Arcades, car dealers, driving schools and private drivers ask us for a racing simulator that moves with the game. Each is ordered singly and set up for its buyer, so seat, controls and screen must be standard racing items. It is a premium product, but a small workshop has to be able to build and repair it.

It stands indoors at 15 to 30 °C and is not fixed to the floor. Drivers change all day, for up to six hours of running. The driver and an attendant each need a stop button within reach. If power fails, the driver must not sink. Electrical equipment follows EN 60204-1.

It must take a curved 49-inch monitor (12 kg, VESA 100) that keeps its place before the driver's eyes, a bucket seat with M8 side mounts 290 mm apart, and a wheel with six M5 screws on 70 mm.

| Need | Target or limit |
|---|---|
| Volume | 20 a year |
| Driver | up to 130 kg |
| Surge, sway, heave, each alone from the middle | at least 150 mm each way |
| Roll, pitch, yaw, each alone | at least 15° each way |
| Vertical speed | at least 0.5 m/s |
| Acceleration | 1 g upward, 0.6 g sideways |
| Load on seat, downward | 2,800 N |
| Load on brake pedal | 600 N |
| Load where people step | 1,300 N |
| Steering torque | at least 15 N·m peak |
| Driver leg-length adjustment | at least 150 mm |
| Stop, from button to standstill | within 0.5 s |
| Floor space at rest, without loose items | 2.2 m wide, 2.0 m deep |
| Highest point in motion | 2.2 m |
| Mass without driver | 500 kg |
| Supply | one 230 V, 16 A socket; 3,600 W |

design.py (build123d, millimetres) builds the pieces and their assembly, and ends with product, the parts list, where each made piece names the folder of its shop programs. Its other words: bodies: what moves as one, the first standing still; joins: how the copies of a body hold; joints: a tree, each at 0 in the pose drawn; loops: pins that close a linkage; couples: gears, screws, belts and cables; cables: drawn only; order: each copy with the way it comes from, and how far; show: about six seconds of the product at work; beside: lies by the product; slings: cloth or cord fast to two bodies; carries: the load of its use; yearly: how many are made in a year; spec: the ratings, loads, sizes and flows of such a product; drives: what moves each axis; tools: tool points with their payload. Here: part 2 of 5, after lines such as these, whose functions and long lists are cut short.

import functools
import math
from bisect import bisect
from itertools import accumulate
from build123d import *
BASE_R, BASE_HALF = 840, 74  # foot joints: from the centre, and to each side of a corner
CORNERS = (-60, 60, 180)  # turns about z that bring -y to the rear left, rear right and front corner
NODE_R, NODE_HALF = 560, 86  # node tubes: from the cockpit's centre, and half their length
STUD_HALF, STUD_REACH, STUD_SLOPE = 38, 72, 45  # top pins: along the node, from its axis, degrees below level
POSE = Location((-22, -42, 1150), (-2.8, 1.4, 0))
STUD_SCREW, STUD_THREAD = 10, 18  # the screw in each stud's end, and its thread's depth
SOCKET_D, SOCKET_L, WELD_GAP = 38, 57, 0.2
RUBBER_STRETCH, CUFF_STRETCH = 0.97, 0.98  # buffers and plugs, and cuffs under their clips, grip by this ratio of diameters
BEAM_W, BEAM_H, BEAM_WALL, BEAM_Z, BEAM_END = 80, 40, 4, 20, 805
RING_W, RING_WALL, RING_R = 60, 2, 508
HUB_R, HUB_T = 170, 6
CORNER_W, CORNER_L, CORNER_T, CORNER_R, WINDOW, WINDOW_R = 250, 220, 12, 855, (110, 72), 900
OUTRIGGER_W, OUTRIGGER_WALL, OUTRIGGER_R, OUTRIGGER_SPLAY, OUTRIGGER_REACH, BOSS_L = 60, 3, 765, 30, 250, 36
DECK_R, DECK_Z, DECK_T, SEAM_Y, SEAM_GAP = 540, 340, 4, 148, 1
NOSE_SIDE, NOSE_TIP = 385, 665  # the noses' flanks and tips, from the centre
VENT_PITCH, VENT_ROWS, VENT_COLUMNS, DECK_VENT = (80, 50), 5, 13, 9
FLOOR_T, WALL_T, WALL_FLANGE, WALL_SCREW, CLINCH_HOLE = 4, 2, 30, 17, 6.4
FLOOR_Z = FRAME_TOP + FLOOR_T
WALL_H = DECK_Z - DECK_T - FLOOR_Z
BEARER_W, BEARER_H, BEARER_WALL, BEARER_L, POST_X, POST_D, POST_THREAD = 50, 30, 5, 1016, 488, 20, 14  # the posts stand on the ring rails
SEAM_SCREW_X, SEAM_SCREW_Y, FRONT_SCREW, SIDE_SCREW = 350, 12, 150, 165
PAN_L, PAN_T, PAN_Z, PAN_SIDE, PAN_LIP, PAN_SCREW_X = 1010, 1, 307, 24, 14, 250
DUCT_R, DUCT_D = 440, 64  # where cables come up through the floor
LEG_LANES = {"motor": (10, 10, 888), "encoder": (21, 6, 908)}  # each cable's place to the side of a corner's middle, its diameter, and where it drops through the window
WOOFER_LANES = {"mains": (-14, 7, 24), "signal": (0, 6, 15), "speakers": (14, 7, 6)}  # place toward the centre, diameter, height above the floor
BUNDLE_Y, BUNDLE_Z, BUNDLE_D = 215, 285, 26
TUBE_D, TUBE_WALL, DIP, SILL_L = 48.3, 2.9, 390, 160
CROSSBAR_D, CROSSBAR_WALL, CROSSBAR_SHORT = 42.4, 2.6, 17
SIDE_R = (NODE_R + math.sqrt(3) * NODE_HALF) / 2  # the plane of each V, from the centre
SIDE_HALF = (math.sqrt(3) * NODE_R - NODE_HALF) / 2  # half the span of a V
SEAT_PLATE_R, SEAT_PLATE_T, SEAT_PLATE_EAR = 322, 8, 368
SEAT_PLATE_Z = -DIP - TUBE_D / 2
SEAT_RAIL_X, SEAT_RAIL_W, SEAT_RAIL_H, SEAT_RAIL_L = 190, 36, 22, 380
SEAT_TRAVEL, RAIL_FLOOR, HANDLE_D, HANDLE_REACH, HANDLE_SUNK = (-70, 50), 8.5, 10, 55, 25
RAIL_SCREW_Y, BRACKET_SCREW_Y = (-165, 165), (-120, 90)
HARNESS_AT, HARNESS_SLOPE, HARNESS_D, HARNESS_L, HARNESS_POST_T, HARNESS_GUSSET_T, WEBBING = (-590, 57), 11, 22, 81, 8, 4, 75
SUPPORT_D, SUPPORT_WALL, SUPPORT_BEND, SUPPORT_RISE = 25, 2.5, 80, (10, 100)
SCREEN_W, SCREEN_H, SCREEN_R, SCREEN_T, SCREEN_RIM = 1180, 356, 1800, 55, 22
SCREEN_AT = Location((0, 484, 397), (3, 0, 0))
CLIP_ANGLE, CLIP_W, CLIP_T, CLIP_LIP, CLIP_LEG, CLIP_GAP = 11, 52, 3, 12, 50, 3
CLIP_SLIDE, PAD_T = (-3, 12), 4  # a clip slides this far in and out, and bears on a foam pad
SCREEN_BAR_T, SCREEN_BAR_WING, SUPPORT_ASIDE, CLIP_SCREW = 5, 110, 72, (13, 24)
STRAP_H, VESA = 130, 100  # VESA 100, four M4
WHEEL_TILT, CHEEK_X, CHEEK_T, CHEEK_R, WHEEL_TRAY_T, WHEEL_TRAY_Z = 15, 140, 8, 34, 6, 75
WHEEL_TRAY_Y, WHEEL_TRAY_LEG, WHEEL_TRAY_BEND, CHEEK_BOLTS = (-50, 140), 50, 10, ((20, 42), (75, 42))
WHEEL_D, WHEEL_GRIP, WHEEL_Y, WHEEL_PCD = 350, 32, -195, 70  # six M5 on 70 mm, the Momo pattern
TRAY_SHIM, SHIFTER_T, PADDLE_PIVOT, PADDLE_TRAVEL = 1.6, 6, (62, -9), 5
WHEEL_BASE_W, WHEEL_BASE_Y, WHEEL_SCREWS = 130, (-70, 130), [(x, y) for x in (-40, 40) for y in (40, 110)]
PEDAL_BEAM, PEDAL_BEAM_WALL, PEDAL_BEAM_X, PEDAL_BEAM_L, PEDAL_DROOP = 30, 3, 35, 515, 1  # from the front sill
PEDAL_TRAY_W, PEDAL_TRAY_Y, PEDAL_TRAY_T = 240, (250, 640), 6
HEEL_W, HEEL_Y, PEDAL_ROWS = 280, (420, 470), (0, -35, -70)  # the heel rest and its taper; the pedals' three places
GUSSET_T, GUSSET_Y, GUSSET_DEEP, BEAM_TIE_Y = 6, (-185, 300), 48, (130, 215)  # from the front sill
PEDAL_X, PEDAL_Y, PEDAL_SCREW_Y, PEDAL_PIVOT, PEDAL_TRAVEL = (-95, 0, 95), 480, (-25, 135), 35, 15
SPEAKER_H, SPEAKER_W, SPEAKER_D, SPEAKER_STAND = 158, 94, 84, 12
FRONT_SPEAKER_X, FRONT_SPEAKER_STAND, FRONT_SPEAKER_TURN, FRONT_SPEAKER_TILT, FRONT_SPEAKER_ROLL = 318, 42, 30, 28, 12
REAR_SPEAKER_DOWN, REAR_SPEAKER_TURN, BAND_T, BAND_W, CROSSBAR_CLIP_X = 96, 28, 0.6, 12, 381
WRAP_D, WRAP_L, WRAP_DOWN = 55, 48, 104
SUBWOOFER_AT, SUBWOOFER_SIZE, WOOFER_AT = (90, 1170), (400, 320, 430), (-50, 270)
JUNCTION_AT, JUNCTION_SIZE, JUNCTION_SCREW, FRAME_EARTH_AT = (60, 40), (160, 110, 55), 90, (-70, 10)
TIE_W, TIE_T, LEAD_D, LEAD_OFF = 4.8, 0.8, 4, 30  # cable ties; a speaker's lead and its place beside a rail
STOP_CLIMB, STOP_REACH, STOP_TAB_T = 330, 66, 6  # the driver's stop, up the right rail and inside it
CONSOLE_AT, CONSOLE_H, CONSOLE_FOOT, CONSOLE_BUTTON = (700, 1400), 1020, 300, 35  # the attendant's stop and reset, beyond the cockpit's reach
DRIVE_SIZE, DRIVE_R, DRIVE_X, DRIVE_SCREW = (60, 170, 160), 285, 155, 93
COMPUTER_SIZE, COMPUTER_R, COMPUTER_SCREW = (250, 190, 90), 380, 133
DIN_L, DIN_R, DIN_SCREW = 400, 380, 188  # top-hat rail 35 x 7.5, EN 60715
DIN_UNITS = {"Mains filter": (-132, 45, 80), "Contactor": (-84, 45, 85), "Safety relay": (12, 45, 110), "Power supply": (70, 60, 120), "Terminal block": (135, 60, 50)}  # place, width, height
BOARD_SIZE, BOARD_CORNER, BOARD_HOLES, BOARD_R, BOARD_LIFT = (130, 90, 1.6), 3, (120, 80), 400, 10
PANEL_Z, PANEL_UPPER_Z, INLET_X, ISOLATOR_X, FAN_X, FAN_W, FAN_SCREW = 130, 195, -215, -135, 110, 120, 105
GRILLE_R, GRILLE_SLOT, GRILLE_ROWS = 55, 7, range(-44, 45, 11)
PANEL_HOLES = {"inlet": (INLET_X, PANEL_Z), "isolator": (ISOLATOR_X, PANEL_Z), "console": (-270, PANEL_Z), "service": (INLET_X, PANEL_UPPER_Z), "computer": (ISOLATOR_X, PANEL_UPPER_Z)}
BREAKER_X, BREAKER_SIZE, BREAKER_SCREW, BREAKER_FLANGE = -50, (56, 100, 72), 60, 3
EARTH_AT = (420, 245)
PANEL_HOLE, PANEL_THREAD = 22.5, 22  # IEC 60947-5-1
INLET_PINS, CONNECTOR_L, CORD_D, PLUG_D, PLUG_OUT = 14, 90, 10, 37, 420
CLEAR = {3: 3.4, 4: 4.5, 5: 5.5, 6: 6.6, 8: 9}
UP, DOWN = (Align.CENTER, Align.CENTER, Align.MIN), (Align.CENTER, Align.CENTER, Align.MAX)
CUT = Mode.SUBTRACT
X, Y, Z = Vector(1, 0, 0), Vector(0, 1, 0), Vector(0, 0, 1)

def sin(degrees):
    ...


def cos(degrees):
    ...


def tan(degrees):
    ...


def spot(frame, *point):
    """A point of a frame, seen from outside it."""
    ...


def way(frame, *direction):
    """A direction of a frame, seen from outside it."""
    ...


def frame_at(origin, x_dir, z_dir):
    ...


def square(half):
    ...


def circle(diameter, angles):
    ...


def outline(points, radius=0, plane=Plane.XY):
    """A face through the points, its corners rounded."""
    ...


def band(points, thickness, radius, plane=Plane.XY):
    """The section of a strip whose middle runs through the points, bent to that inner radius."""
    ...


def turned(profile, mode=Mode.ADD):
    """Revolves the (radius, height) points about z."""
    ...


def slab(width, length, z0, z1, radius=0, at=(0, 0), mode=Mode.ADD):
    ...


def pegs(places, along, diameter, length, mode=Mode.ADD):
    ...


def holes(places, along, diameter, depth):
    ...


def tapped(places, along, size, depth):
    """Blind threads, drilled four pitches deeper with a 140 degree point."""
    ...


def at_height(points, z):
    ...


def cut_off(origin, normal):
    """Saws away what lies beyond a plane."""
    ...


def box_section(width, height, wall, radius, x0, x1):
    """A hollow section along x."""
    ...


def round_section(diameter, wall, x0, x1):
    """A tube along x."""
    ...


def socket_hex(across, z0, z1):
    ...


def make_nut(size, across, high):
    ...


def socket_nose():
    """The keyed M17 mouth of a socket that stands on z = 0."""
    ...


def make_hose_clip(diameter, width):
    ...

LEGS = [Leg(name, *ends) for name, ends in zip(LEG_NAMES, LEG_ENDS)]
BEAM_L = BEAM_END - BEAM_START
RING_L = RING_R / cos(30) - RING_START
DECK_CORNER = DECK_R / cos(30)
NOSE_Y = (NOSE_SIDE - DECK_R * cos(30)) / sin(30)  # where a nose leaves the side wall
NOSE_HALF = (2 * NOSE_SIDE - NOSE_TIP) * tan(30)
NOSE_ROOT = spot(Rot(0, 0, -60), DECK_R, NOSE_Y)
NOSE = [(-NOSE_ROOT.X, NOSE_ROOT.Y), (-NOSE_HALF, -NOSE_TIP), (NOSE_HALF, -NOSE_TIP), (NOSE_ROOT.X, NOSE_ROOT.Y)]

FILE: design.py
WALL_TRIM = 2 * WALL_T * tan(30)
FRONT_WALL_L, SIDE_WALL_L, SIDE_WALL_OFF = DECK_CORNER - WALL_TRIM, DECK_CORNER / 2 - NOSE_Y - WALL_TRIM, (DECK_CORNER / 2 + NOSE_Y) / 2


def plan(frame, points):
    """Points of a level frame, in plan."""
    return [tuple(spot(frame, *p))[:2] for p in points]


DECK = [(0, DECK_CORNER), (-DECK_R, DECK_CORNER / 2), *plan(Rot(0, 0, -60), NOSE), (0, -DECK_CORNER), *plan(Rot(0, 0, 60), NOSE), (DECK_R, DECK_CORNER / 2)]


def wall_frame(facing, offset=0):
    return Rot(0, 0, facing + 90) * Pos(offset, -DECK_R, FLOOR_Z)


PANEL_WALL, FRONT_WALL, BUNDLE_WALL = wall_frame(60), wall_frame(120), wall_frame(0, SIDE_WALL_OFF)
SIDE_WALLS = [wall_frame(180, -SIDE_WALL_OFF), wall_frame(240, SIDE_WALL_OFF), wall_frame(300, -SIDE_WALL_OFF)]
BUNDLE_HOLE = (BUNDLE_Y - SIDE_WALL_OFF, 0, BUNDLE_Z - FLOOR_Z)
SEAM_SCREWS = [(x, y) for x in (-SEAM_SCREW_X, 0, SEAM_SCREW_X) for y in (-SEAM_SCREW_Y, SEAM_SCREW_Y)]
FLANGE_SCREWS = [p for wall, x in [(PANEL_WALL, FRONT_SCREW), (FRONT_WALL, FRONT_SCREW), *[(w, SIDE_SCREW) for w in (BUNDLE_WALL, *SIDE_WALLS)]] for p in plan(wall, [(-x, WALL_SCREW), (x, WALL_SCREW)])]
DECK_SCREWS = [(x, side * SEAM_Y + y) for side in (1, -1) for x, y in SEAM_SCREWS] + FLANGE_SCREWS
DRIVES = [leg.corner * Pos(leg.side * DRIVE_X, -DRIVE_R, FLOOR_Z) for leg in LEGS]
DIN_RAIL = Rot(0, 0, 120) * Pos(0, -DIN_R, FLOOR_Z) * Rot(0, 0, 180)
COMPUTER = Rot(0, 0, -120) * Pos(0, -COMPUTER_R, FLOOR_Z)
BOARD = Pos(0, -BOARD_R, FLOOR_Z + BOARD_LIFT)
BOARD_SCREWS = [(i * BOARD_HOLES[0] / 2, j * BOARD_HOLES[1] / 2) for i in (-1, 0, 1) for j in (-1, 1)]
FLOOR_SCREWS = [p for drive in DRIVES for p in plan(drive, [(0, -DRIVE_SCREW), (0, DRIVE_SCREW)])] + plan(COMPUTER, [(-COMPUTER_SCREW, 0), (COMPUTER_SCREW, 0)])
DIN_SCREWS = plan(DIN_RAIL, [(-DIN_SCREW, 0), (DIN_SCREW, 0)])
SOCKET_Y = CORNER_R - BASE_R
OUTRIGGERS = [leg.corner * frame_at((leg.side * (BASE_HALF + BEAM_W / 2), -OUTRIGGER_R, BEAM_Z + BEAM_H / 2), (leg.side * cos(OUTRIGGER_SPLAY), -sin(OUTRIGGER_SPLAY), 0), Z * leg.side) for leg in LEGS]
OUTRIGGER_CUTS = [((0, 0, 0), (-cos(OUTRIGGER_SPLAY), -sin(OUTRIGGER_SPLAY), 0)), ((OUTRIGGER_REACH - BOSS_L / 2, 0, 0), (1, 0, 0))]
FEET = [Pos(*plan(place, [(OUTRIGGER_REACH, 0)])[0], 0) for place in OUTRIGGERS]
BREAKER_SCREWS = [(BREAKER_X, 0, PANEL_Z + end * BREAKER_SCREW) for end in (1, -1)]
FAN_SCREWS = [(FAN_X + x, 0, PANEL_Z + z) for x, z in square(FAN_SCREW / 2)]


def make_base_beam():
    with BuildPart() as beam:
        box_section(BEAM_W, BEAM_H, BEAM_WALL, 2 * BEAM_WALL, -BEAM_W, BEAM_L)
        cut_off((0, 0, 0), (-cos(30), sin(30), 0))
    return beam.part


def make_ring_rail():
    with BuildPart() as rail:
        box_section(RING_W, BEAM_H, RING_WALL, 2 * RING_WALL, -RING_L, RING_L)
        for end in (1, -1):
            cut_off((end * RING_L / 2, 0, 0), (end * cos(30), sin(30), 0))
    return rail.part


def make_hub_plate():
    with BuildPart() as plate:
        extrude(outline(circle(2 * HUB_R, range(0, 360, 60)), 20), HUB_T, dir=Z)
    return plate.part


def make_corner_plate():
    w, l = CORNER_W / 2, CORNER_L / 2
    with BuildPart() as plate:
        extrude(outline([(45 - w, -l), (w - 45, -l), (w, 0), (w, l), (-w, l), (-w, 0)], 20), CORNER_T, dir=Z)
        holes([(side * BASE_HALF, SOCKET_Y, 0) for side in (1, -1)], Z, SOCKET_D + WELD_GAP, CORNER_T)
        slab(*WINDOW, 0, CORNER_T, 20, (0, CORNER_R - WINDOW_R), CUT)  # passes the legs' cables with their plugs, and guards them
    return plate.part


def make_outrigger():
    """Along x from the side of its beam."""
    with BuildPart() as outrigger:
        box_section(OUTRIGGER_W, BEAM_H, OUTRIGGER_WALL, 2 * OUTRIGGER_WALL, -OUTRIGGER_W, OUTRIGGER_CUTS[1][0][0])
        cut_off(*OUTRIGGER_CUTS[0])
    return outrigger.part


def make_foot_boss():
    """Closes an outrigger's end."""
    with BuildPart() as boss:
        Box(BOSS_L, OUTRIGGER_W, BEAM_H)
        holes([(0, 0, BEAM_H / 2)], -Z, 16, BEAM_H)
    return boss.part


def make_leveller():
    with BuildPart() as foot:
        turned([(0, 0), (30, 0), (30, 6), (14, 15), (8, 17), (8, 87), (7, 88), (0, 88)])
        socket_hex(8, 80, 88)
    return foot.part


def make_cabinet_floor():
    with BuildPart() as floor:
        extrude(outline(DECK), FLOOR_T, dir=Z)
        holes([spot(Rot(0, 0, a), 0, -DUCT_R) for a in CORNERS], Z, DUCT_D, FLOOR_T)
        holes(at_height([*FLOOR_SCREWS, *DIN_SCREWS, EARTH_AT], 0), Z, 4, FLOOR_T)
        holes(at_height(plan(BOARD, BOARD_SCREWS), 0), Z, 3, FLOOR_T)
    return floor.part


def make_grommet():
    """Each cable has a way of its own that grips it; slits let it open round cables that have their plugs on."""
    r = DUCT_D / 2
    with BuildPart() as grommet:
        turned([(0, -2), (r + 2, -2), (r + 2, 0), (r, 0), (r, FLOOR_T), (r + 2, FLOOR_T), (r + 2, FLOOR_T + 8), (0, FLOOR_T + 8)])
        for x, d, _ in LEG_LANES.values():
            holes([(side * x, 0, -2) for side in (1, -1)], Z, d, FLOOR_T + 10)
        for y, d, _ in WOOFER_LANES.values():
            holes([(0, y, -2)], Z, d, FLOOR_T + 10)
        slab(DUCT_D, 0.3, -2, FLOOR_T + 8, at=(r - LEG_LANES["encoder"][0], 0), mode=CUT)
        slab(0.3, 2 * WOOFER_LANES["speakers"][0], -2, FLOOR_T + 8, mode=CUT)
    return grommet.part


def cabinet_wall(length, screw_x):
    """A wall along x with its outside on y = 0 and a mitred flange for the deck."""
    mid, top, bend = WALL_T / 2, WALL_H - WALL_T / 2, WALL_H - 2 * WALL_T
    extrude(band([(mid, 0), (mid, top), (WALL_FLANGE, top)], WALL_T, WALL_T, Plane.YZ), length / 2, both=True)
    for end in (1, -1):
        notch = [(length, -1), (length / 2 - 3, -1), (length / 2 - 3, 2 * WALL_T), (length / 2 - 3 - WALL_FLANGE * tan(30), 2 * WALL_T + WALL_FLANGE), (length, 2 * WALL_T + WALL_FLANGE)]
        extrude(outline([(end * x, y) for x, y in notch], plane=Plane.XY.offset(bend)), 3 * WALL_T, dir=Z, mode=CUT)
    holes([(end * screw_x, WALL_SCREW, WALL_H) for end in (1, -1)], -Z, CLINCH_HOLE, WALL_T)


def grille(x):
    """A round field of slots through a wall, too narrow for a finger."""
    with BuildSketch(Plane.XZ) as slots:
        for z in GRILLE_ROWS:
            with Locations((x, PANEL_Z + z)):
                SlotOverall(2 * round(math.sqrt(GRILLE_R**2 - z * z)), GRILLE_SLOT)
    extrude(slots.sketch, WALL_T, dir=Y, mode=CUT)


def fan_seat():
    holes(FAN_SCREWS, Y, CLEAR[4], WALL_T)
    grille(FAN_X)


def make_front_wall():
    with BuildPart() as wall:
        cabinet_wall(FRONT_WALL_L, FRONT_SCREW)
        fan_seat()  # its fan blows room air over the computer
    return wall.part


def make_panel_wall():
    with BuildPart() as wall:
        cabinet_wall(FRONT_WALL_L, FRONT_SCREW)
        holes([(x, 0, z) for x, z in PANEL_HOLES.values()], Y, PANEL_HOLE, WALL_T)
        holes(BREAKER_SCREWS, Y, CLINCH_HOLE, WALL_T)
        fan_seat()
        with BuildSketch(Plane.XZ) as window:
            with Locations((BREAKER_X, PANEL_Z)):
                RectangleRounded(BREAKER_SIZE[0] + 1, BREAKER_SIZE[1] + 1, 3)
        extrude(window.sketch, WALL_T, dir=Y, mode=CUT)
    return wall.part


def make_side_wall():
    with BuildPart() as wall:
        cabinet_wall(SIDE_WALL_L, SIDE_SCREW)
        grille(0)  # lets the warm air out beyond the drives
    return wall.part


def make_bundle_wall():
    with BuildPart() as wall:
        cabinet_wall(SIDE_WALL_L, SIDE_SCREW)
        holes([BUNDLE_HOLE], Y, 40.5, WALL_T)  # M40 conduit fitting
    return wall.part


def make_nose_wall():
    inset = WALL_T / 2
    root, tip = (NOSE_ROOT.X - inset * cos(30), NOSE_ROOT.Y + inset * sin(30)), (NOSE_HALF - inset * tan(30), inset - NOSE_TIP)
    with BuildPart() as wall:
        extrude(band([(x, y + NOSE_TIP) for x, y in ((-root[0], root[1]), (-tip[0], tip[1]), tip, root)], WALL_T, WALL_T), WALL_H, dir=Z)
    return wall.part


BEARER_POSTS, BEARER_ACCESS, POST_L = [(-POST_X, 0), (POST_X, 0)], 12, WALL_H - BEARER_H
PAN_SCREWS = [(end * PAN_SCREW_X, -BEARER_W / 2, 0) for end in (1, -1)]
BEARERS = [Rot(0, 0, turn) * Pos(0, SEAM_Y, DECK_Z - DECK_T - BEARER_H / 2) for turn in (0, 180)]


def make_deck_bearer():
    with BuildPart() as bearer:
        box_section(BEARER_W, BEARER_H, BEARER_WALL, 1.5 * BEARER_WALL, -BEARER_L / 2, BEARER_L / 2)
        holes(at_height(SEAM_SCREWS, BEARER_H / 2), -Z, 5, BEARER_WALL)
        holes(at_height(BEARER_POSTS, BEARER_H / 2), -Z, CLEAR[6], BEARER_H)
        holes(at_height(BEARER_POSTS, BEARER_H / 2), -Z, BEARER_ACCESS, BEARER_WALL)
        holes(PAN_SCREWS, Y, 5, BEARER_WALL)
    return bearer.part


def make_drip_pan():
    """Hangs between the bearers, under the deck's vents; the air passes over its end lips, and its corners are sealed."""
    t, x, y = PAN_T, (PAN_L - PAN_T) / 2, SEAM_Y - (BEARER_W + PAN_T) / 2
    with BuildPart() as pan:
        extrude(band([(-y, PAN_SIDE), (-y, t / 2), (y, t / 2), (y, PAN_SIDE)], t, t, Plane.YZ), PAN_L / 2 - 2 * t, both=True)
        extrude(band([(-x, PAN_LIP), (-x, t / 2), (x, t / 2), (x, PAN_LIP)], t, t, Plane.XZ), y - 1.5 * t, both=True)
        holes([spot(BEARERS[0], *p) - Z * PAN_Z for p in PAN_SCREWS], -Y, CLEAR[5], 2 * SEAM_Y)
    return pan.part


def make_deck_post():
    with BuildPart() as post:
        pegs([(0, 0, 0)], Z, POST_D, POST_L)
        tapped([(0, 0, POST_L)], -Z, 6, POST_THREAD)
    return post.part


def deck_panel(y0, y1):
    extrude(outline(DECK), DECK_T, dir=Z)
    slab(4 * DECK_R, y1 - y0 - SEAM_GAP, 0, DECK_T, at=(0, (y0 + y1) / 2), mode=Mode.INTERSECT)
    holes([(x, y, 0) for x, y in DECK_SCREWS if y0 < y < y1], Z, CLEAR[5], DECK_T)


def make_front_deck():
    with BuildPart() as deck:
        deck_panel(SEAM_Y, NOSE_TIP)
    return deck.part


DECK_VENTS = [((i - (VENT_COLUMNS - 1 - j % 2) / 2) * VENT_PITCH[0], (j - VENT_ROWS // 2) * VENT_PITCH[1], 0) for j in range(VENT_ROWS) for i in range(VENT_COLUMNS - j % 2)]


def make_middle_deck():
    with BuildPart() as deck:
        deck_panel(-SEAM_Y, SEAM_Y)
        holes(DECK_VENTS, Z, DECK_VENT, DECK_T)
    return deck.part


def make_rear_deck():
    with BuildPart() as deck:
        deck_panel(-NOSE_TIP, -SEAM_Y)
    return deck.part


# ---- Electrics
def make_servo_drive():
    w, l, h = DRIVE_SIZE
    with BuildPart() as drive:
        slab(w, 2 * DRIVE_SCREW + 14, 0, 2, 3)
        slab(w, l, 2, h, 3)
        holes([(0, end * DRIVE_SCREW, 0) for end in (1, -1)], Z, CLEAR[4], 2)
        with Locations((0, 0, 8)), GridLocations(w, 14, 2, 11):
            Box(12, 8, 70, align=UP, mode=CUT)  # heat sink
        for y in DRIVE_PLUGS.values():
            slab(36, 14, h, h + 10, at=(0, y))
    return drive.part


DRIVE_PLUGS = {"motor": -70, "encoder": -45, "brake": -20, "control": 0, "bus in": 20, "bus out": 40, "mains": 65}


def make_computer():
    w, l, h = COMPUTER_SIZE
    with BuildPart() as computer:
        slab(2 * COMPUTER_SCREW + 16, 120, 0, 2, 4)
        slab(w, l, 0, h, 6)
        holes([(end * COMPUTER_SCREW, 0, 0) for end in (1, -1)], Z, CLEAR[4], 2)
        with Locations((0, -20, h)), GridLocations(12, 1, 15, 1):
            Box(5, 100, 4, align=DOWN, mode=CUT)
    return computer.part


DIN_H = 7.5


def make_din_rail():
    with BuildPart() as rail:
        half = [(13.5, 0), (13.5, DIN_H - 1), (17.5, DIN_H - 1), (17.5, DIN_H), (12.5, DIN_H), (12.5, 1)]
        extrude(outline(half + [(-y, z) for y, z in reversed(half)], plane=Plane.YZ), DIN_L / 2, both=True)
        holes([(end * DIN_SCREW, 0, 0) for end in (1, -1)], Z, CLEAR[4], 1)
    return rail.part


def make_din_unit(name):
    """A module whose sprung foot clips round the rail's flanges; z = 0 is the rail's top."""
    _, width, high = DIN_UNITS[name]
    half = [(17.5, 0), (17.5, -1), (15.5, -1), (15.5, -4), (42, -4), (42, high - 18), (22, high - 18), (22, high)]
    with BuildPart() as unit:
        extrude(outline(half + [(-y, z) for y, z in reversed(half)], plane=Plane.YZ), width / 2, both=True)
    return unit.part


def make_controller_board():
    with BuildPart() as board:
        slab(*BOARD_SIZE[:2], 0, BOARD_SIZE[2], BOARD_CORNER)
        holes(at_height(BOARD_SCREWS, 0), Z, 3.2, BOARD_SIZE[2])
    return board.part


def make_standoff():
    with BuildPart() as standoff:
        add(make_nut(3, 5.5, BOARD_LIFT))
        pegs([(0, 0, 2)], -Z, 3, 8)
    return standoff.part


def make_earth_lug():
    with BuildPart() as lug:
        slab(12, 6, 0, 1, at=(8, 0))
        pegs([(10, 0, 3)], X, 6, 12)
        pegs([(0, 0, 0)], Z, 9, 1)
        holes([(0, 0, 0)], Z, 4.3, 1)
    return lug.part


def make_fan():
    with BuildPart() as fan:
        slab(FAN_W, FAN_W, 0, 25, 6)
        holes([(0, 0, 0)], Z, FAN_W - 5, 25)
        holes(at_height(square(FAN_SCREW / 2), 0), Z, 4, 25)
        pegs([(0, 0, 3)], Z, 42, 22)
        slab(FAN_W, 5, 22, 25)
        with Locations((0, 0, 12)), PolarLocations(37, 7):
            Box(36, 24, 1.5, rotation=(35, 0, 0))
    return fan.part


def panel_barrel():
    pegs([(0, 0, 0)], -Z, PANEL_THREAD, 14)


def make_stop_button():
    with BuildPart() as button:
        turned([(0, 0), (15, 0), (15, 10), (9, 10), (9, 16), (20, 16), (20, 24), (14, 29), (0, 31)])
        panel_barrel()
    return button.part


def make_push_button():
    with BuildPart() as button:
        turned([(0, 0), (15, 0), (15, 8), (12, 8), (12, 10), (11, 11), (0, 11)])
        panel_barrel()
    return button.part


def make_console_socket():
    with BuildPart() as socket:
        pegs([(0, 0, 0)], Z, 30, 3)
        socket_nose()
        panel_barrel()
    return socket.part


def make_service_socket():
    with BuildPart() as socket:
        pegs([(0, 0, 0)], Z, 32, 12)
        slab(12.5, 5, 3, 12, at=(0, 8), mode=CUT)  # USB A
        slab(12, 10, 1, 12, at=(0, -4), mode=CUT)  # RJ45
        panel_barrel()
    return socket.part


def make_breaker():
    """In a flush box whose flange lies on z = 0; its lever and test button are worked from outside."""
    w, l, deep = BREAKER_SIZE
    with BuildPart() as breaker:
        slab(w, l, -deep, 0, 3)
        slab(w + 20, 2 * BREAKER_SCREW + 20, 0, BREAKER_FLANGE, 6)
        slab(36, 45, BREAKER_FLANGE, 8, 1)
        slab(30, 8, 8, 18, 2, at=(0, 6))
        pegs([(0, -13, 8)], Z, 7, 2)
        holes([(0, end * BREAKER_SCREW, 0) for end in (1, -1)], Z, CLEAR[5], BREAKER_FLANGE)
    return breaker.part


def make_console_stand():
    r, neck = CONSOLE_FOOT / 2, CONSOLE_H - 70
    with BuildPart() as stand:
        turned([(0, 0), (r, 0), (r, 6), (30, 12), (20, 30), (20, neck), (0, neck)])
        slab(4 * CONSOLE_BUTTON, 80, neck, CONSOLE_H, 8)
        holes([(side * CONSOLE_BUTTON, 0, CONSOLE_H) for side in (1, -1)], -Z, PANEL_THREAD, 14)
    return stand.part


def make_isolator_knob():
    with BuildPart() as knob:
        slab(48, 48, 0, 8, 4)
        pegs([(0, 0, 8)], Z, 36, 6)
        slab(10, 44, 14, 28, 4)
        panel_barrel()
    return knob.part


def make_mains_inlet():
    with BuildPart() as inlet:
        pegs([(0, 0, 0)], Z, 34, 22)
        holes([(0, 0, 22)], -Z, 26, 16)
        pegs(at_height(circle(INLET_PINS, (90, 210, 330)), 6), Z, 3.5, 12)
        panel_barrel()
    return inlet.part


def make_cord_connector():
    """In the inlet's heights; its tail is moulded round the cord."""
    with BuildPart() as connector:
        turned([(0, 6), (12.4, 6), (12.9, 6.5), (12.9, 22), (17, 22), (17, 58), (9, 68), (7, CONNECTOR_L), (0, CONNECTOR_L)])
        holes(at_height(circle(INLET_PINS, (90, 210, 330)), 6), Z, 3.5, 13)
    return connector.part


def make_mains_plug():
    """CEE 7/7: two pins of 4.8 mm, 19 apart. The cord leaves at z = 0."""
    with BuildPart() as plug:
        turned([(0, 0), (7, 0), (9, 22), (PLUG_D / 2, 36), (PLUG_D / 2, 62), (0, 62)])
        pegs([(side * 9.5, 0, 62) for side in (1, -1)], Z, 4.8, 19)
    return plug.part


def make_panel_block():
    """The contacts or terminals that screw onto a barrel behind the panel."""
    with BuildPart() as block:
        pegs([(0, 0, 0)], -Z, 32, 14)
        pegs([(0, 0, -14)], -Z, 36, 26)
        holes([(0, 0, 0)], -Z, PANEL_THREAD, 14)
    return block.part


ELBOW_OUT, ELBOW_UP = 26, 55


def make_bundle_elbow():
    """Its thread points to -z, its mouth to +y."""
    with BuildPart() as elbow:
        slab(46, 46, 0, ELBOW_OUT + 22, 10)
        pegs([(0, 0, ELBOW_OUT)], Y, 42, ELBOW_UP)
        pegs([(0, 0, 0)], -Z, 40, 12)
        holes([(0, 0, -12)], Z, 32, ELBOW_OUT + 12)
        holes([(0, -16, ELBOW_OUT)], Y, 34, ELBOW_UP + 16)
    return elbow.part


def make_subwoofer():
    w, l, h = SUBWOOFER_SIZE
    with BuildPart() as box:
        slab(w, l, 0, h, 20)
        with Locations(Plane(origin=(WOOFER_AT[0], -l / 2, WOOFER_AT[1]), z_dir=-Y)):
            Torus(95, 12)
            Cone(25, 78, 25, align=DOWN, mode=CUT)
    return box.part


# ---- Cockpit frame. Each V is laid out in front, each node at the rear, and both are turned to their place.
SILL_END, RAIL_TOP = Vector(SILL_L / 2, SIDE_R, -DIP), Vector(SIDE_HALF, SIDE_R, 0)
RAIL_WAY, RAIL_L = (RAIL_TOP - SILL_END).normalized(), (RAIL_TOP - SILL_END).length
RAIL_SLOPE = math.degrees(math.asin(RAIL_WAY.Z))
NODE = Pos(0, -NODE_R, 0) * Rot(90 + STUD_SLOPE, 0, 0)  # z along the studs
RAILS = {side: Rot(0, 0, 90 - side * 90) * frame_at((SILL_END.X, side * SIDE_R, -DIP), RAIL_WAY, -Y) for side in (1, -1)}
CROSSBAR_AT = Pos(0, SIDE_R, 0) * Rot(90, 0, 0)


def rail_cuts(side):
    """Origin and normal of a rail's two mitres; x runs up the rail."""
    node = Vector(side * cos(60), -sin(60), 0)
    return [((0, 0, 0), -(X + way(RAILS[side].inverse(), side, 0, 0))), ((RAIL_L, 0, 0), X + way(RAILS[side].inverse(), *node))]


def node_cuts():
    down = Vector(cos(60) * RAIL_WAY.X, sin(60) * RAIL_WAY.X, -RAIL_WAY.Z)
    return [((end * NODE_HALF, 0, 0), X * end + way(NODE.inverse(), end * down.X, down.Y, down.Z)) for end in (-1, 1)]


def sill_cuts():
    return [((end * SILL_L / 2, 0, 0), (end * cos(RAIL_SLOPE / 2), sin(RAIL_SLOPE / 2), 0)) for end in (-1, 1)]


HARNESS_CUTS = [((0, 0, 0), (-cos(HARNESS_SLOPE), -sin(HARNESS_SLOPE), 0)), ((HARNESS_L, 0, 0), (1, 0, 0))]


def mitred_tube(diameter, wall, cuts):
    round_section(diameter, wall, cuts[0][0][0] - diameter, cuts[1][0][0] + diameter)
    for origin, normal in cuts:
        cut_off(origin, normal)


def make_right_rail():
    with BuildPart() as rail:
        mitred_tube(TUBE_D, TUBE_WALL, rail_cuts(1))
    return rail.part


def make_left_rail():
    with BuildPart() as rail:
        mitred_tube(TUBE_D, TUBE_WALL, rail_cuts(-1))
    return rail.part


def make_sill():
    with BuildPart() as sill:
        mitred_tube(TUBE_D, TUBE_WALL, sill_cuts())
    return sill.part


def node_tube():
    mitred_tube(TUBE_D, TUBE_WALL, node_cuts())
    holes([(side * STUD_HALF, 0, -TUBE_D) for side in (1, -1)], Z, SOCKET_D + WELD_GAP, 2 * TUBE_D)


def make_rear_node_tube():
    with BuildPart() as node:
        node_tube()
    return node.part


NODE_UP = way(NODE.inverse(), 0, 0, 1)


def make_front_node_tube():
    with BuildPart() as node:
        node_tube()
        holes([(0, 0, 0)], NODE_UP, SUPPORT_D + 2 * WELD_GAP, TUBE_D)
    return node.part


COPE_L = 140
COPES = [(Vector(end * SIDE_HALF, 0, 0) + down * -COPE_L / 3, down) for end in (1, -1) for down in [Vector(-end * RAIL_WAY.X, -RAIL_WAY.Z, 0)]]  # a hole saw's start and way along each front rail


def make_crossbar():
    with BuildPart() as bar:
        round_section(CROSSBAR_D, CROSSBAR_WALL, CROSSBAR_SHORT - SIDE_HALF, SIDE_HALF - CROSSBAR_SHORT)
        for start, down in COPES:
            holes([start], down, TUBE_D + WELD_GAP, COPE_L)
    return bar.part


def make_harness_bar():
    with BuildPart() as bar:
        pegs([(HARNESS_L, 0, 0)], -X, HARNESS_D, HARNESS_L + HARNESS_D)
        cut_off(*HARNESS_CUTS[0])
        tapped([(HARNESS_L, 0, 0)], -X, STUD_SCREW, STUD_THREAD + 2)
    return bar.part


def make_harness_gusset():
    """In the cockpit's x and z, from the rear node's middle."""
    with BuildPart() as gusset:
        extrude(outline([(HARNESS_POST_T / 2, -18), (15, -18), (20, 3), (50, 18), (50, 24), (HARNESS_POST_T / 2, 32)], 2), HARNESS_GUSSET_T, dir=Z)
    return gusset.part


def make_stop_tab():
    """From the axis of its rail."""
    tip = STOP_REACH + 28
    with BuildPart() as tab:
        extrude(outline([(TUBE_D / 2, -40), (tip, -28), (tip, 28), (TUBE_D / 2, 40)], 6), STOP_TAB_T, dir=Z)
        holes([(STOP_REACH, 0, 0)], Z, PANEL_HOLE, STOP_TAB_T)
    return tab.part


def make_harness_post():
    """In the cockpit's y and z, from the rear node's axis."""
    y, z = HARNESS_AT[0] + NODE_R, HARNESS_AT[1]
    with BuildPart() as post:
        extrude(outline([(-27, -8), (20, 4), (y + 24, z + 20), (y - 20, z + 20), (y - 20, z - 18), (-30, 20)], 6), HARNESS_POST_T, dir=Z)
        holes([(0, 0, 0)], Z, TUBE_D + WELD_GAP, HARNESS_POST_T)
    return post.part


HARNESS_BARS = [Pos(side * HARNESS_POST_T / 2, *HARNESS_AT) * Rot(0, 0, 90 - side * 90) * Rot(90, 0, -HARNESS_SLOPE) for side in (1, -1)]
RAIL_SCREWS = [(side * SEAT_RAIL_X, y) for side in (1, -1) for y in RAIL_SCREW_Y]
JUNCTION_SCREWS = [(JUNCTION_AT[0] + end * JUNCTION_SCREW, JUNCTION_AT[1]) for end in (1, -1)]


def make_seat_plate():
    with BuildPart() as plate:
        with BuildSketch() as shape:
            Circle(SEAT_PLATE_R)
            with PolarLocations(SEAT_PLATE_EAR / 2, 3, start_angle=90):
                Rectangle(SEAT_PLATE_EAR, SILL_L + 20)
            fillet(shape.vertices().filter_by(lambda v: abs(math.hypot(v.X, v.Y) - SEAT_PLATE_R) > 1), 12)
        extrude(amount=SEAT_PLATE_T)
        holes(at_height(RAIL_SCREWS, 0), Z, CLEAR[8], SEAT_PLATE_T)
        holes(at_height(JUNCTION_SCREWS, 0), Z, 5, SEAT_PLATE_T)
        holes([(*FRAME_EARTH_AT, 0)], Z, 4, SEAT_PLATE_T)
    return plate.part


PEDAL_MOUNT = Pos(0, SIDE_R, -DIP) * Rot(-PEDAL_DROOP, 0, 0)
PEDAL_BEAM_START = math.sqrt((TUBE_D / 2) ** 2 - (PEDAL_BEAM / 2) ** 2)

def make_pedal_beam():
    """Along x from the front sill's axis."""
    with BuildPart() as beam:
        box_section(PEDAL_BEAM, PEDAL_BEAM, PEDAL_BEAM_WALL, 2 * PEDAL_BEAM_WALL, PEDAL_BEAM_START, PEDAL_BEAM_L)
        holes([(0, 0, -PEDAL_BEAM)], Z, TUBE_D + WELD_GAP, 2 * PEDAL_BEAM)
    return beam.part


def make_pedal_gusset():
    """In the cockpit's y and z, from the front sill's axis: it passes under the sill and ties a pedal beam to the seat plate."""
    (tail, tip), under, ear = GUSSET_Y, -TUBE_D / 2 - SEAT_PLATE_T, SEAT_PLATE_EAR - SIDE_R + WELD_GAP
    on_beam = lambda y, below=0: tuple(spot(Rot(-PEDAL_DROOP, 0, 0), 0, y, -PEDAL_BEAM / 2 - below))[1:]
    with BuildPart() as gusset:
        extrude(outline([(tail, under), (tail, under - 8), (0, under - GUSSET_DEEP), on_beam(tip, 8), on_beam(tip), on_beam(22), (ear, -22), (ear, under)]), GUSSET_T, dir=Z)
        holes(at_height(map(on_beam, BEAM_TIE_Y), 0), Z, 10, GUSSET_T)  # for the cable ties
    return gusset.part


PEDAL_SCREWS = [(x, PEDAL_Y + row + y) for x in PEDAL_X for row in PEDAL_ROWS for y in PEDAL_SCREW_Y]
PEDALS = [POSE * PEDAL_MOUNT * Pos(x, PEDAL_Y, PEDAL_BEAM / 2 + PEDAL_TRAY_T) for x in PEDAL_X]


def make_pedal_tray():
    half = [(HEEL_W / 2, PEDAL_TRAY_Y[0]), (HEEL_W / 2, HEEL_Y[0]), (PEDAL_TRAY_W / 2, HEEL_Y[1]), (PEDAL_TRAY_W / 2, PEDAL_TRAY_Y[1])]
    with BuildPart() as tray:
        extrude(outline(half + [(-x, y) for x, y in reversed(half)], 20), PEDAL_TRAY_T, dir=Z)
        holes(at_height(PEDAL_SCREWS, 0), Z, 6, PEDAL_TRAY_T)
    return tray.part


def make_pedal_base():
    with BuildPart() as base:
        slab(46, 186, 0, 5, 10, at=(0, 55))
        for side in (1, -1):
            extrude(outline([(-18, 5), (120, 5), (120, 62), (70, 70), (-18, 50)], plane=Plane.YZ.offset(side * 15.2)), 4, dir=X * side)
        holes([(-28, y, 38) for y in (50, 92)], X, 28, 56)
        pegs([(-16, 0, PEDAL_PIVOT)], X, 10, 32)
        holes([(0, y, 0) for y in PEDAL_SCREW_Y], Z, CLEAR[6], 5)
        slab(32, 8, 5, 60, at=(0, 116))
        with Locations(Plane(origin=(0, 114, 50), z_dir=(0, -cos(35), sin(35)))):
            Cylinder(11, 85, align=UP)  # spring and load cell
    return base.part


def make_pedal_lever():
    with BuildPart() as lever:
        extrude(outline([(-13, 20), (13, 20), (10, 110), (-26, 205), (-42, 200), (-13, 105)], 4, Plane.YZ), 15, both=True)
        holes([(-15, 0, PEDAL_PIVOT)], X, 10.1, 30)
        with Locations(Plane(origin=(0, -38, 188), x_dir=X, z_dir=(0, -cos(5), sin(5)))):
            Box(54, 84, 8)
            with Locations((0, 30, 0)), GridLocations(18, 1, 3, 1):
                Cylinder(3.5, 10, mode=CUT)
    return lever.part


# ---- Wheel
WHEEL_MOUNT = Pos(0, SIDE_R, 0) * Rot(-WHEEL_TILT, 0, 0)
WHEEL_AXIS = WHEEL_MOUNT * Pos(0, 0, WHEEL_TRAY_Z + WHEEL_BASE_W / 2) * Rot(90, 0, 0)  # z toward the driver
WHEEL_HUB, WHEEL_SPOKE_T = -WHEEL_Y - 40, 5
WHEEL_FLANGE = WHEEL_HUB - SHIFTER_T
HUB_SCREWS = circle(WHEEL_PCD, range(30, 360, 60))


def make_wheel_cheek():
    """In the mount's y and z, from the crossbar's axis."""
    top = CHEEK_BOLTS[0][1] + 18
    with BuildPart() as cheek:
        extrude(outline([(-CHEEK_R, -20), (-10, -70), (30, -70), (CHEEK_R + 4, -5), (95, 30), (95, top), (0, top), (-CHEEK_R, 25)], 14), CHEEK_T, dir=Z)
        holes([(0, 0, 0)], Z, CROSSBAR_D + 2 * WELD_GAP, CHEEK_T)
        holes(at_height(CHEEK_BOLTS, 0), Z, CLEAR[8], CHEEK_T)
    return cheek.part


def make_wheel_tray():
    t = WHEEL_TRAY_T
    x, top, low = CHEEK_X - TRAY_SHIM - t / 2, WHEEL_TRAY_Z - t / 2, WHEEL_TRAY_Z - WHEEL_TRAY_LEG
    with BuildPart() as tray:
        extrude(band([(-x, low), (-x, top), (x, top), (x, low)], t, WHEEL_TRAY_BEND, Plane.XZ.offset(-WHEEL_TRAY_Y[0])), WHEEL_TRAY_Y[1] - WHEEL_TRAY_Y[0], dir=Y)
        holes([(-CHEEK_X, y, z) for y, z in CHEEK_BOLTS], X, CLEAR[8], 2 * CHEEK_X)
        holes(at_height(WHEEL_SCREWS, WHEEL_TRAY_Z), -Z, CLEAR[6], t)
    return tray.part


def make_wheel_base():
    front, back = -WHEEL_BASE_Y[0], -WHEEL_BASE_Y[1]
    with BuildPart() as base:
        slab(WHEEL_BASE_W, WHEEL_BASE_W, back, front, 14)
        pegs([(0, 0, front)], Z, 70, 8)
        holes([(0, 0, front + 8)], -Z, 30.1, 100)
        holes([(0, 0, front - 10)], -Z, 60, 40)
        holes([(x, -WHEEL_BASE_W / 2, -y) for x, y in WHEEL_SCREWS], Y, 6, 14)
        with Locations((0, 0, back + 15)), GridLocations(WHEEL_BASE_W, 14, 2, 7):
            Box(8, 6, front - back - 30, align=UP, mode=CUT)
    return base.part


def make_wheel_shaft():
    front = -WHEEL_BASE_Y[0]
    with BuildPart() as shaft:
        turned([(0, front - 90), (15, front - 90), (15, front - 49.9), (29, front - 49.9), (29, front - 10.1), (15, front - 10.1), (15, front + 16), (27, front + 16), (27, WHEEL_FLANGE - 20), (42, WHEEL_FLANGE - 14), (42, WHEEL_FLANGE), (0, WHEEL_FLANGE)])
        holes(at_height(HUB_SCREWS, WHEEL_FLANGE), -Z, 5, 12)
    return shaft.part


def make_shifter_plate():
    """Lies between the shaft's flange, at z = 0, and the wheel; each side arm has a paddle's pivot."""
    x, z = PADDLE_PIVOT
    with BuildPart() as plate:
        pegs([(0, 0, 0)], Z, 84, SHIFTER_T)
        slab(2 * x + 20, 30, 0, SHIFTER_T, 4)
        slab(24, 58, 0, SHIFTER_T, 3, at=(0, 29))
        slab(24, 12, -10, 0, 3, at=(0, 52))
        for i, j in square(1):
            slab(16, 4, z - 7, 0, at=(i * x, j * 13))
        pegs([(side * x, -11, z) for side in (1, -1)], Y, 4, 22)
        holes(at_height(HUB_SCREWS, 0), Z, CLEAR[5], SHIFTER_T)
    return plate.part


def make_shift_paddle():
    """About its pivot, which lies along y."""
    half = [(0, 10.9), (28, 10.9), (46, 50), (72, 40)]
    with BuildPart() as paddle:
        extrude(outline(half + [(x, -y) for x, y in reversed(half)], 4), 2, both=True)
        pegs([(0, -10.9, 0)], Y, 12, 21.8)
        holes([(0, -10.9, 0)], Y, 4.1, 21.8)
    return paddle.part


def make_steering_wheel():
    """The hub's back is z = 0."""
    r, dish = (WHEEL_D - WHEEL_GRIP) / 2, -WHEEL_Y - WHEEL_HUB
    with BuildPart() as wheel:
        pegs([(0, 0, 0)], Z, 92, WHEEL_SPOKE_T)
        for turn in (0, 180, 270):
            spoke = band([(42, WHEEL_SPOKE_T / 2), (54, WHEEL_SPOKE_T / 2), (r - 26, dish), (r, dish)], WHEEL_SPOKE_T, 8, Plane.XZ.rotated((0, 0, turn)))
            extrude(spoke, 18, both=True)
        with Locations((0, 0, dish)):
            Torus(r, WHEEL_GRIP / 2, rotation=(0, 0, 90))
        holes(at_height(HUB_SCREWS, 0), Z, CLEAR[5], WHEEL_SPOKE_T)
        pegs([(0, 0, WHEEL_SPOKE_T)], Z, 54, 8)
    return wheel.part


# ---- Screen
CLIPS = {side: SCREEN_AT * Pos(0, -SCREEN_R, 0) * Rot(0, 0, -side * CLIP_ANGLE) * Pos(0, SCREEN_R, 0) for side in (1, -1)}
CLIP_BACK = SCREEN_T + SCREEN_BAR_T
CLIP_SCREWS = [(side * CLIP_SCREW[0], SCREEN_H / 2 - CLIP_SCREW[1]) for side in (1, -1)]


def support_path(side):
    """The corners of a screen support's centre line, from its node."""
    node = spot(Rot(0, 0, side * 120), 0, -NODE_R)
    upright = [spot(CLIPS[side], -side * SUPPORT_ASIDE, CLIP_BACK + SUPPORT_D / 2, z) - node for z in (-SCREEN_H / 2 - 12, SCREEN_BAR_WING)]
    return [Z * SUPPORT_RISE[0], Z * SUPPORT_RISE[1], *upright]


def screen_support(side):
    points = support_path(side)
    with BuildPart() as support:
        with BuildLine() as path:
            FilletPolyline(*points, radius=SUPPORT_BEND)
        with BuildSketch(Plane(origin=points[0])):
            Circle(SUPPORT_D / 2)
            Circle(SUPPORT_D / 2 - SUPPORT_WALL, mode=CUT)
        sweep(path=path.line)
    return support.part


def make_right_screen_support():
    return screen_support(1)


def make_left_screen_support():
    return screen_support(-1)


def support_top(side):
    *_, below, top = support_path(side)
    return POSE * Plane(origin=spot(Rot(0, 0, side * 120), 0, -NODE_R) + top, z_dir=top - below).location


def make_tube_plug():
    r = (SUPPORT_D / 2 - SUPPORT_WALL) / RUBBER_STRETCH
    with BuildPart() as plug:
        turned([(0, -12), (r - 1, -12), (r, -11), (r, 0), (SUPPORT_D / 2 - 0.2, 0), (SUPPORT_D / 2 - 0.2, 2), (r, 4), (0, 4)])
    return plug.part


def make_screen_bar():
    w, h, wing = CLIP_W / 2, SCREEN_H / 2 - 6, SUPPORT_ASIDE + SUPPORT_D / 2
    with BuildPart() as bar:
        extrude(outline([(-w, -h), (w, -h), (w, 45 - h), (wing, -SCREEN_BAR_WING), (wing, SCREEN_BAR_WING), (w, h - 45), (w, h), (-w, h)], 6), SCREEN_BAR_T, dir=Z)
        holes([(x, end * y, 0) for x, y in CLIP_SCREWS for end in (1, -1)], Z, 5, SCREEN_BAR_T)
    return bar.part


def make_screen_strap():
    """From one screen bar to the other, across the screen's mounting face."""
    middle = SCREEN_T + SCREEN_BAR_T / 2
    end = spot(SCREEN_AT.inverse() * CLIPS[1], -SUPPORT_ASIDE - SUPPORT_D / 2, middle)
    bend = (SCREEN_R + middle) * tan(CLIP_ANGLE / 2)
    with BuildPart() as strap:
        extrude(band([(-end.X, end.Y), (-bend, middle), (bend, middle), (end.X, end.Y)], SCREEN_BAR_T, SCREEN_BAR_T), STRAP_H / 2, both=True)
        holes([(x, SCREEN_T, z) for x, z in square(VESA / 2)], Y, CLEAR[5], SCREEN_BAR_T)
    return strap.part


def make_screen_clip():
    """The upper clip, in the frame of the screen's face. The VESA screws carry the screen; the clips only steady it."""
    mid = CLIP_T / 2
    front, top, back = -CLIP_GAP - mid, SCREEN_H / 2 + CLIP_GAP + mid, CLIP_BACK + mid
    with BuildPart() as clip:
        extrude(band([(front, top - mid - CLIP_LIP), (front, top), (back, top), (back, top - CLIP_LEG)], CLIP_T, CLIP_T, Plane.YZ), CLIP_W / 2, both=True)
        with BuildSketch(Plane.XZ.offset(-CLIP_BACK)) as slots:
            with Locations(*[(x, z - sum(CLIP_SLIDE) / 2) for x, z in CLIP_SCREWS]):
                SlotOverall(CLIP_SLIDE[1] - CLIP_SLIDE[0] + CLEAR[5], CLEAR[5], rotation=90)
        extrude(slots.sketch, CLIP_T, dir=Y, mode=CUT)
    return clip.part


def make_clip_pad():
    """Drawn at its free thickness, a quarter of it into the screen's edge."""
    top = SCREEN_H / 2 + CLIP_GAP
    with BuildPart() as pad:
        slab(CLIP_W - 4, SCREEN_RIM - 4, top - PAD_T, top, at=(0, SCREEN_RIM / 2))
    return pad.part


def make_screen():
    half = math.degrees(math.asin(SCREEN_W / 2 / SCREEN_R))
    centre = Axis((0, -SCREEN_R, 0), Z)

    def curved(points, angle, radius, mode=Mode.ADD):
        section = Plane(Pos(0, -SCREEN_R, 0) * Rot(0, 0, -angle) * Pos(0, SCREEN_R, 0) * Plane.YZ.location)
        revolve(outline(points, radius, section), centre, 2 * angle, mode=mode)

    h = SCREEN_H / 2
    with BuildPart() as screen:
        curved([(0, -h), (SCREEN_RIM, -h), (SCREEN_RIM, h), (0, h)], half, CLIP_T + 0.2)
        curved([(10, 15 - h), (SCREEN_T - 0.1, 55 - h), (SCREEN_T - 0.1, h - 55), (10, h - 15)], half - 3, 0)
        curved([(-1, 16 - h), (2.5, 16 - h), (2.5, h - 12), (-1, h - 12)], half - 0.3, 0, CUT)
        with Locations((0, SCREEN_T - 3, 0)):
            Box(STRAP_H, 6, STRAP_H)
        holes([(x, SCREEN_T, z) for x, z in square(VESA / 2)], -Y, 4, 10)
    return screen.part


# ---- Speakers
def make_speaker():
    """The back is z = 0, the long side lies along x."""
    with BuildPart() as speaker:
        with BuildSketch():
            RectangleRounded(SPEAKER_H - 40, SPEAKER_W - 24, 12)
        with BuildSketch(Plane.XY.offset(SPEAKER_D * 0.6)):
            RectangleRounded(SPEAKER_H - 8, SPEAKER_W - 4, 16)
        with BuildSketch(Plane.XY.offset(SPEAKER_D)):
            RectangleRounded(SPEAKER_H, SPEAKER_W, 16)
        loft()
        turned([(0, SPEAKER_D - 9), (8, SPEAKER_D - 10), (14, SPEAKER_D - 17), (31, SPEAKER_D - 7), (35, SPEAKER_D - 4), (38, SPEAKER_D - 7), (42, SPEAKER_D), (0, SPEAKER_D)], CUT)
        holes([(i * 62, j * 32, SPEAKER_D) for i, j in square(1)], -Z, 8, 3)
        for x in (-62, -52, 52, 62):
            slab(4, 32, SPEAKER_D - 2, SPEAKER_D, 1.5, (x, 0), CUT)
        holes([(0, 0, 0)], Z, 6, 12)
    return speaker.part


def speaker_seat(tube, stand, turn):
    return Pos(0, 0, tube / 2 + stand) * Rot(0, turn, 0)


def make_speaker_mount(tube, stand, turn):
    """A saddle on a band round a tube along x, with a stud for the speaker."""
    seat = speaker_seat(tube, stand, turn)
    with BuildPart() as mount:
        slab(44, 20, tube / 2 - 3, tube / 2 + 4, 4)
        pegs([(0, 0, tube / 2)], Z, 13, stand - 5)
        pegs([seat.position], way(seat, 0, 0, -1), 30, 9)
        pegs([seat.position], way(seat, 0, 0, 1), 6, 9)
        holes([(-30, 0, 0)], X, tube, 60)
        holes([(-BAND_W / 2, 0, 0)], X, tube + 2 * BAND_T, BAND_W)
    return mount.part


def make_front_band():
    """A hose clip with a thumb screw on its lug."""
    lug = CROSSBAR_D / 2 + BAND_T
    with BuildPart() as clip:
        add(make_hose_clip(CROSSBAR_D, BAND_W))
        pegs([(lug, 0, 0)], X, 5, 12)
        slab(10, 26, -1, 1, 3, at=(lug + 15, 0))
        slab(10, 2, -13, 13, at=(lug + 15, 0))
    return clip.part


FRONT_CLAMP, REAR_CLAMP = (CROSSBAR_D, FRONT_SPEAKER_STAND, FRONT_SPEAKER_TURN), (TUBE_D, SPEAKER_STAND, 0)
FRONT_CLAMPS = [POSE * frame_at((side * FRONT_SPEAKER_X, SIDE_R, 0), X * -side, (0, -cos(FRONT_SPEAKER_TILT), sin(FRONT_SPEAKER_TILT))) for side in (1, -1)]
REAR_CLAMPS = [POSE * Rot(0, 0, -side * 120) * RAILS[side] * Pos(RAIL_L - REAR_SPEAKER_DOWN, 0, 0) * Rot(-90 - side * REAR_SPEAKER_TURN, 0, 0) for side in (1, -1)]
WRAPS = [POSE * Rot(0, 0, turn) * RAILS[side] * Pos(RAIL_L - WRAP_DOWN, 0, 0) * Rot(0, 90, 0) for turn, side in ((0, 1), (0, -1), (120, 1), (-120, -1))]
SPEAKERS = [place * speaker_seat(*FRONT_CLAMP) * Rot(0, 0, -side * FRONT_SPEAKER_ROLL) for place, side in zip(FRONT_CLAMPS, (1, -1))] + [place * speaker_seat(*REAR_CLAMP) for place in REAR_CLAMPS]


def on_rail(turn, side, climb, out):
    """That far up a rail: z runs along it, and x toward its outside, or with out = -1 toward its inside."""
    return POSE * Rot(0, 0, turn) * frame_at((side * (SILL_END.X + RAIL_WAY.X * climb), SIDE_R, RAIL_WAY.Z * climb - DIP), Y * out, (side * RAIL_WAY.X, 0, RAIL_WAY.Z))


def make_rail_tie(leads):
    """Round a rail and the outermost leads, each given by its place and diameter."""
    with BuildPart() as tie:
        for grow, mode in ((TIE_T, Mode.ADD), (0, CUT)):
            with BuildSketch() as loop:
                Circle(TUBE_D / 2 + grow)
                for place, d in leads:
                    c = (TUBE_D - d) / 2 / place
                    half = [(x + r * c, r * math.sqrt(1 - c * c)) for x, r in ((0, TUBE_D / 2 + grow), (place, d / 2 + grow))]
                    add(outline(half + [(x, -y) for x, y in reversed(half)]))
                    with Locations((place, 0)):
                        Circle(d / 2 + grow)
            extrude(loop.sketch, TIE_W / 2, both=True, mode=mode)
    return tie.part


def make_beam_tie():
    """Round a pedal beam and the three leads beside it."""
    with BuildPart() as tie:
        for grow, mode in ((TIE_T, Mode.ADD), (0, CUT)):
            slab(PEDAL_BEAM + 2 * grow, PEDAL_BEAM + LEAD_D + 2 * grow, -TIE_W / 2, TIE_W / 2, 2 * PEDAL_BEAM_WALL + grow, (0, -LEAD_D / 2), mode)
    return tie.part


LEAD_TIES = [on_rail(0, -1, RAIL_L - 120, 1), on_rail(-120, 1, RAIL_L - 212, -1), on_rail(120, -1, RAIL_L - 212, -1), on_rail(-120, -1, STOP_CLIMB - 160, -1)]
LOOM_TIES = [on_rail(0, 1, climb, 1) for climb in (100, 190)]
BEAM_TIES = [POSE * PEDAL_MOUNT * frame_at((PEDAL_BEAM_X, y, 0), -Z, -Y) for y in BEAM_TIE_Y]


def make_junction_box():
    """It hangs from z = 0."""
    w, l, h = JUNCTION_SIZE
    with BuildPart() as box:
        slab(2 * JUNCTION_SCREW + 18, 40, -3, 0, 5)
        slab(w, l, -h, 0, 8)
        pegs([(0, 0, -h)], -Z, 44, 20)
        holes([(end * JUNCTION_SCREW, 0, 0) for end in (1, -1)], -Z, CLEAR[5], 3)
    return box.part


# ---- Seat mounts
BRACKET_Z = SEAT_PLATE_Z + SEAT_RAIL_H
BRACKET_Y = (-165, 125)
BRACKET_EDGE = [(182, -335), (178, -216), (140, -216), (60, -302), (-100, -278), (-170, -256)]
BRACKET_SLOTS, BRACKET_SLOT = (50, 25, 0, -25), 30


RUNNER = [(13.9, RAIL_FLOOR), (13.9, 13.4), (9.9, 13.4), (9.9, 17.2), (15, 17.2), (15, SEAT_RAIL_H)]  # half its section
HANDLE_END = Vector(0, SEAT_RAIL_L / 2 - HANDLE_SUNK, (RAIL_FLOOR + SEAT_RAIL_H) / 2)


def make_seat_rail():
    """The fixed half of a slider; its peg ends the travel."""
    half = [(SEAT_RAIL_W / 2, 0), (SEAT_RAIL_W / 2, 17), (10, 17), (10, 13.5), (14, 13.5), (14, RAIL_FLOOR)]
    with BuildPart() as rail:
        extrude(outline(half + [(-x, z) for x, z in reversed(half)], plane=Plane.XZ), SEAT_RAIL_L / 2, both=True)
        slab(6, 6, RAIL_FLOOR, RAIL_FLOOR + 3)
        holes([(0, y, 0) for y in RAIL_SCREW_Y], Z, 8, RAIL_FLOOR)
    return rail.part


def make_seat_runner():
    back, forward = SEAT_TRAVEL
    with BuildPart() as runner:
        extrude(outline(RUNNER + [(-x, z) for x, z in reversed(RUNNER)], plane=Plane.XZ), SEAT_RAIL_L / 2, both=True)
        slab(7, forward - back + 6, RAIL_FLOOR, RAIL_FLOOR + 3.5, at=(0, -(back + forward) / 2), mode=CUT)
        holes([(0, y, SEAT_RAIL_H) for y in BRACKET_SCREW_Y], -Z, 8, SEAT_RAIL_H - RAIL_FLOOR)
        holes([HANDLE_END], Y, HANDLE_D, HANDLE_SUNK)
    return runner.part


def make_slider_handle():
    """Lifted, it frees the latches of both runners."""
    x, (_, y, z), front = SEAT_RAIL_X, HANDLE_END, SEAT_RAIL_L / 2 + HANDLE_REACH
    with BuildPart() as handle:
        with BuildLine() as path:
            FilletPolyline((x, y, z), (x, front, z), (-x, front, z), (-x, y, z), radius=30)
        with BuildSketch(Plane(origin=(x, y, z), z_dir=Y)):
            Circle(HANDLE_D / 2)
        sweep(path=path.line)
    return handle.part
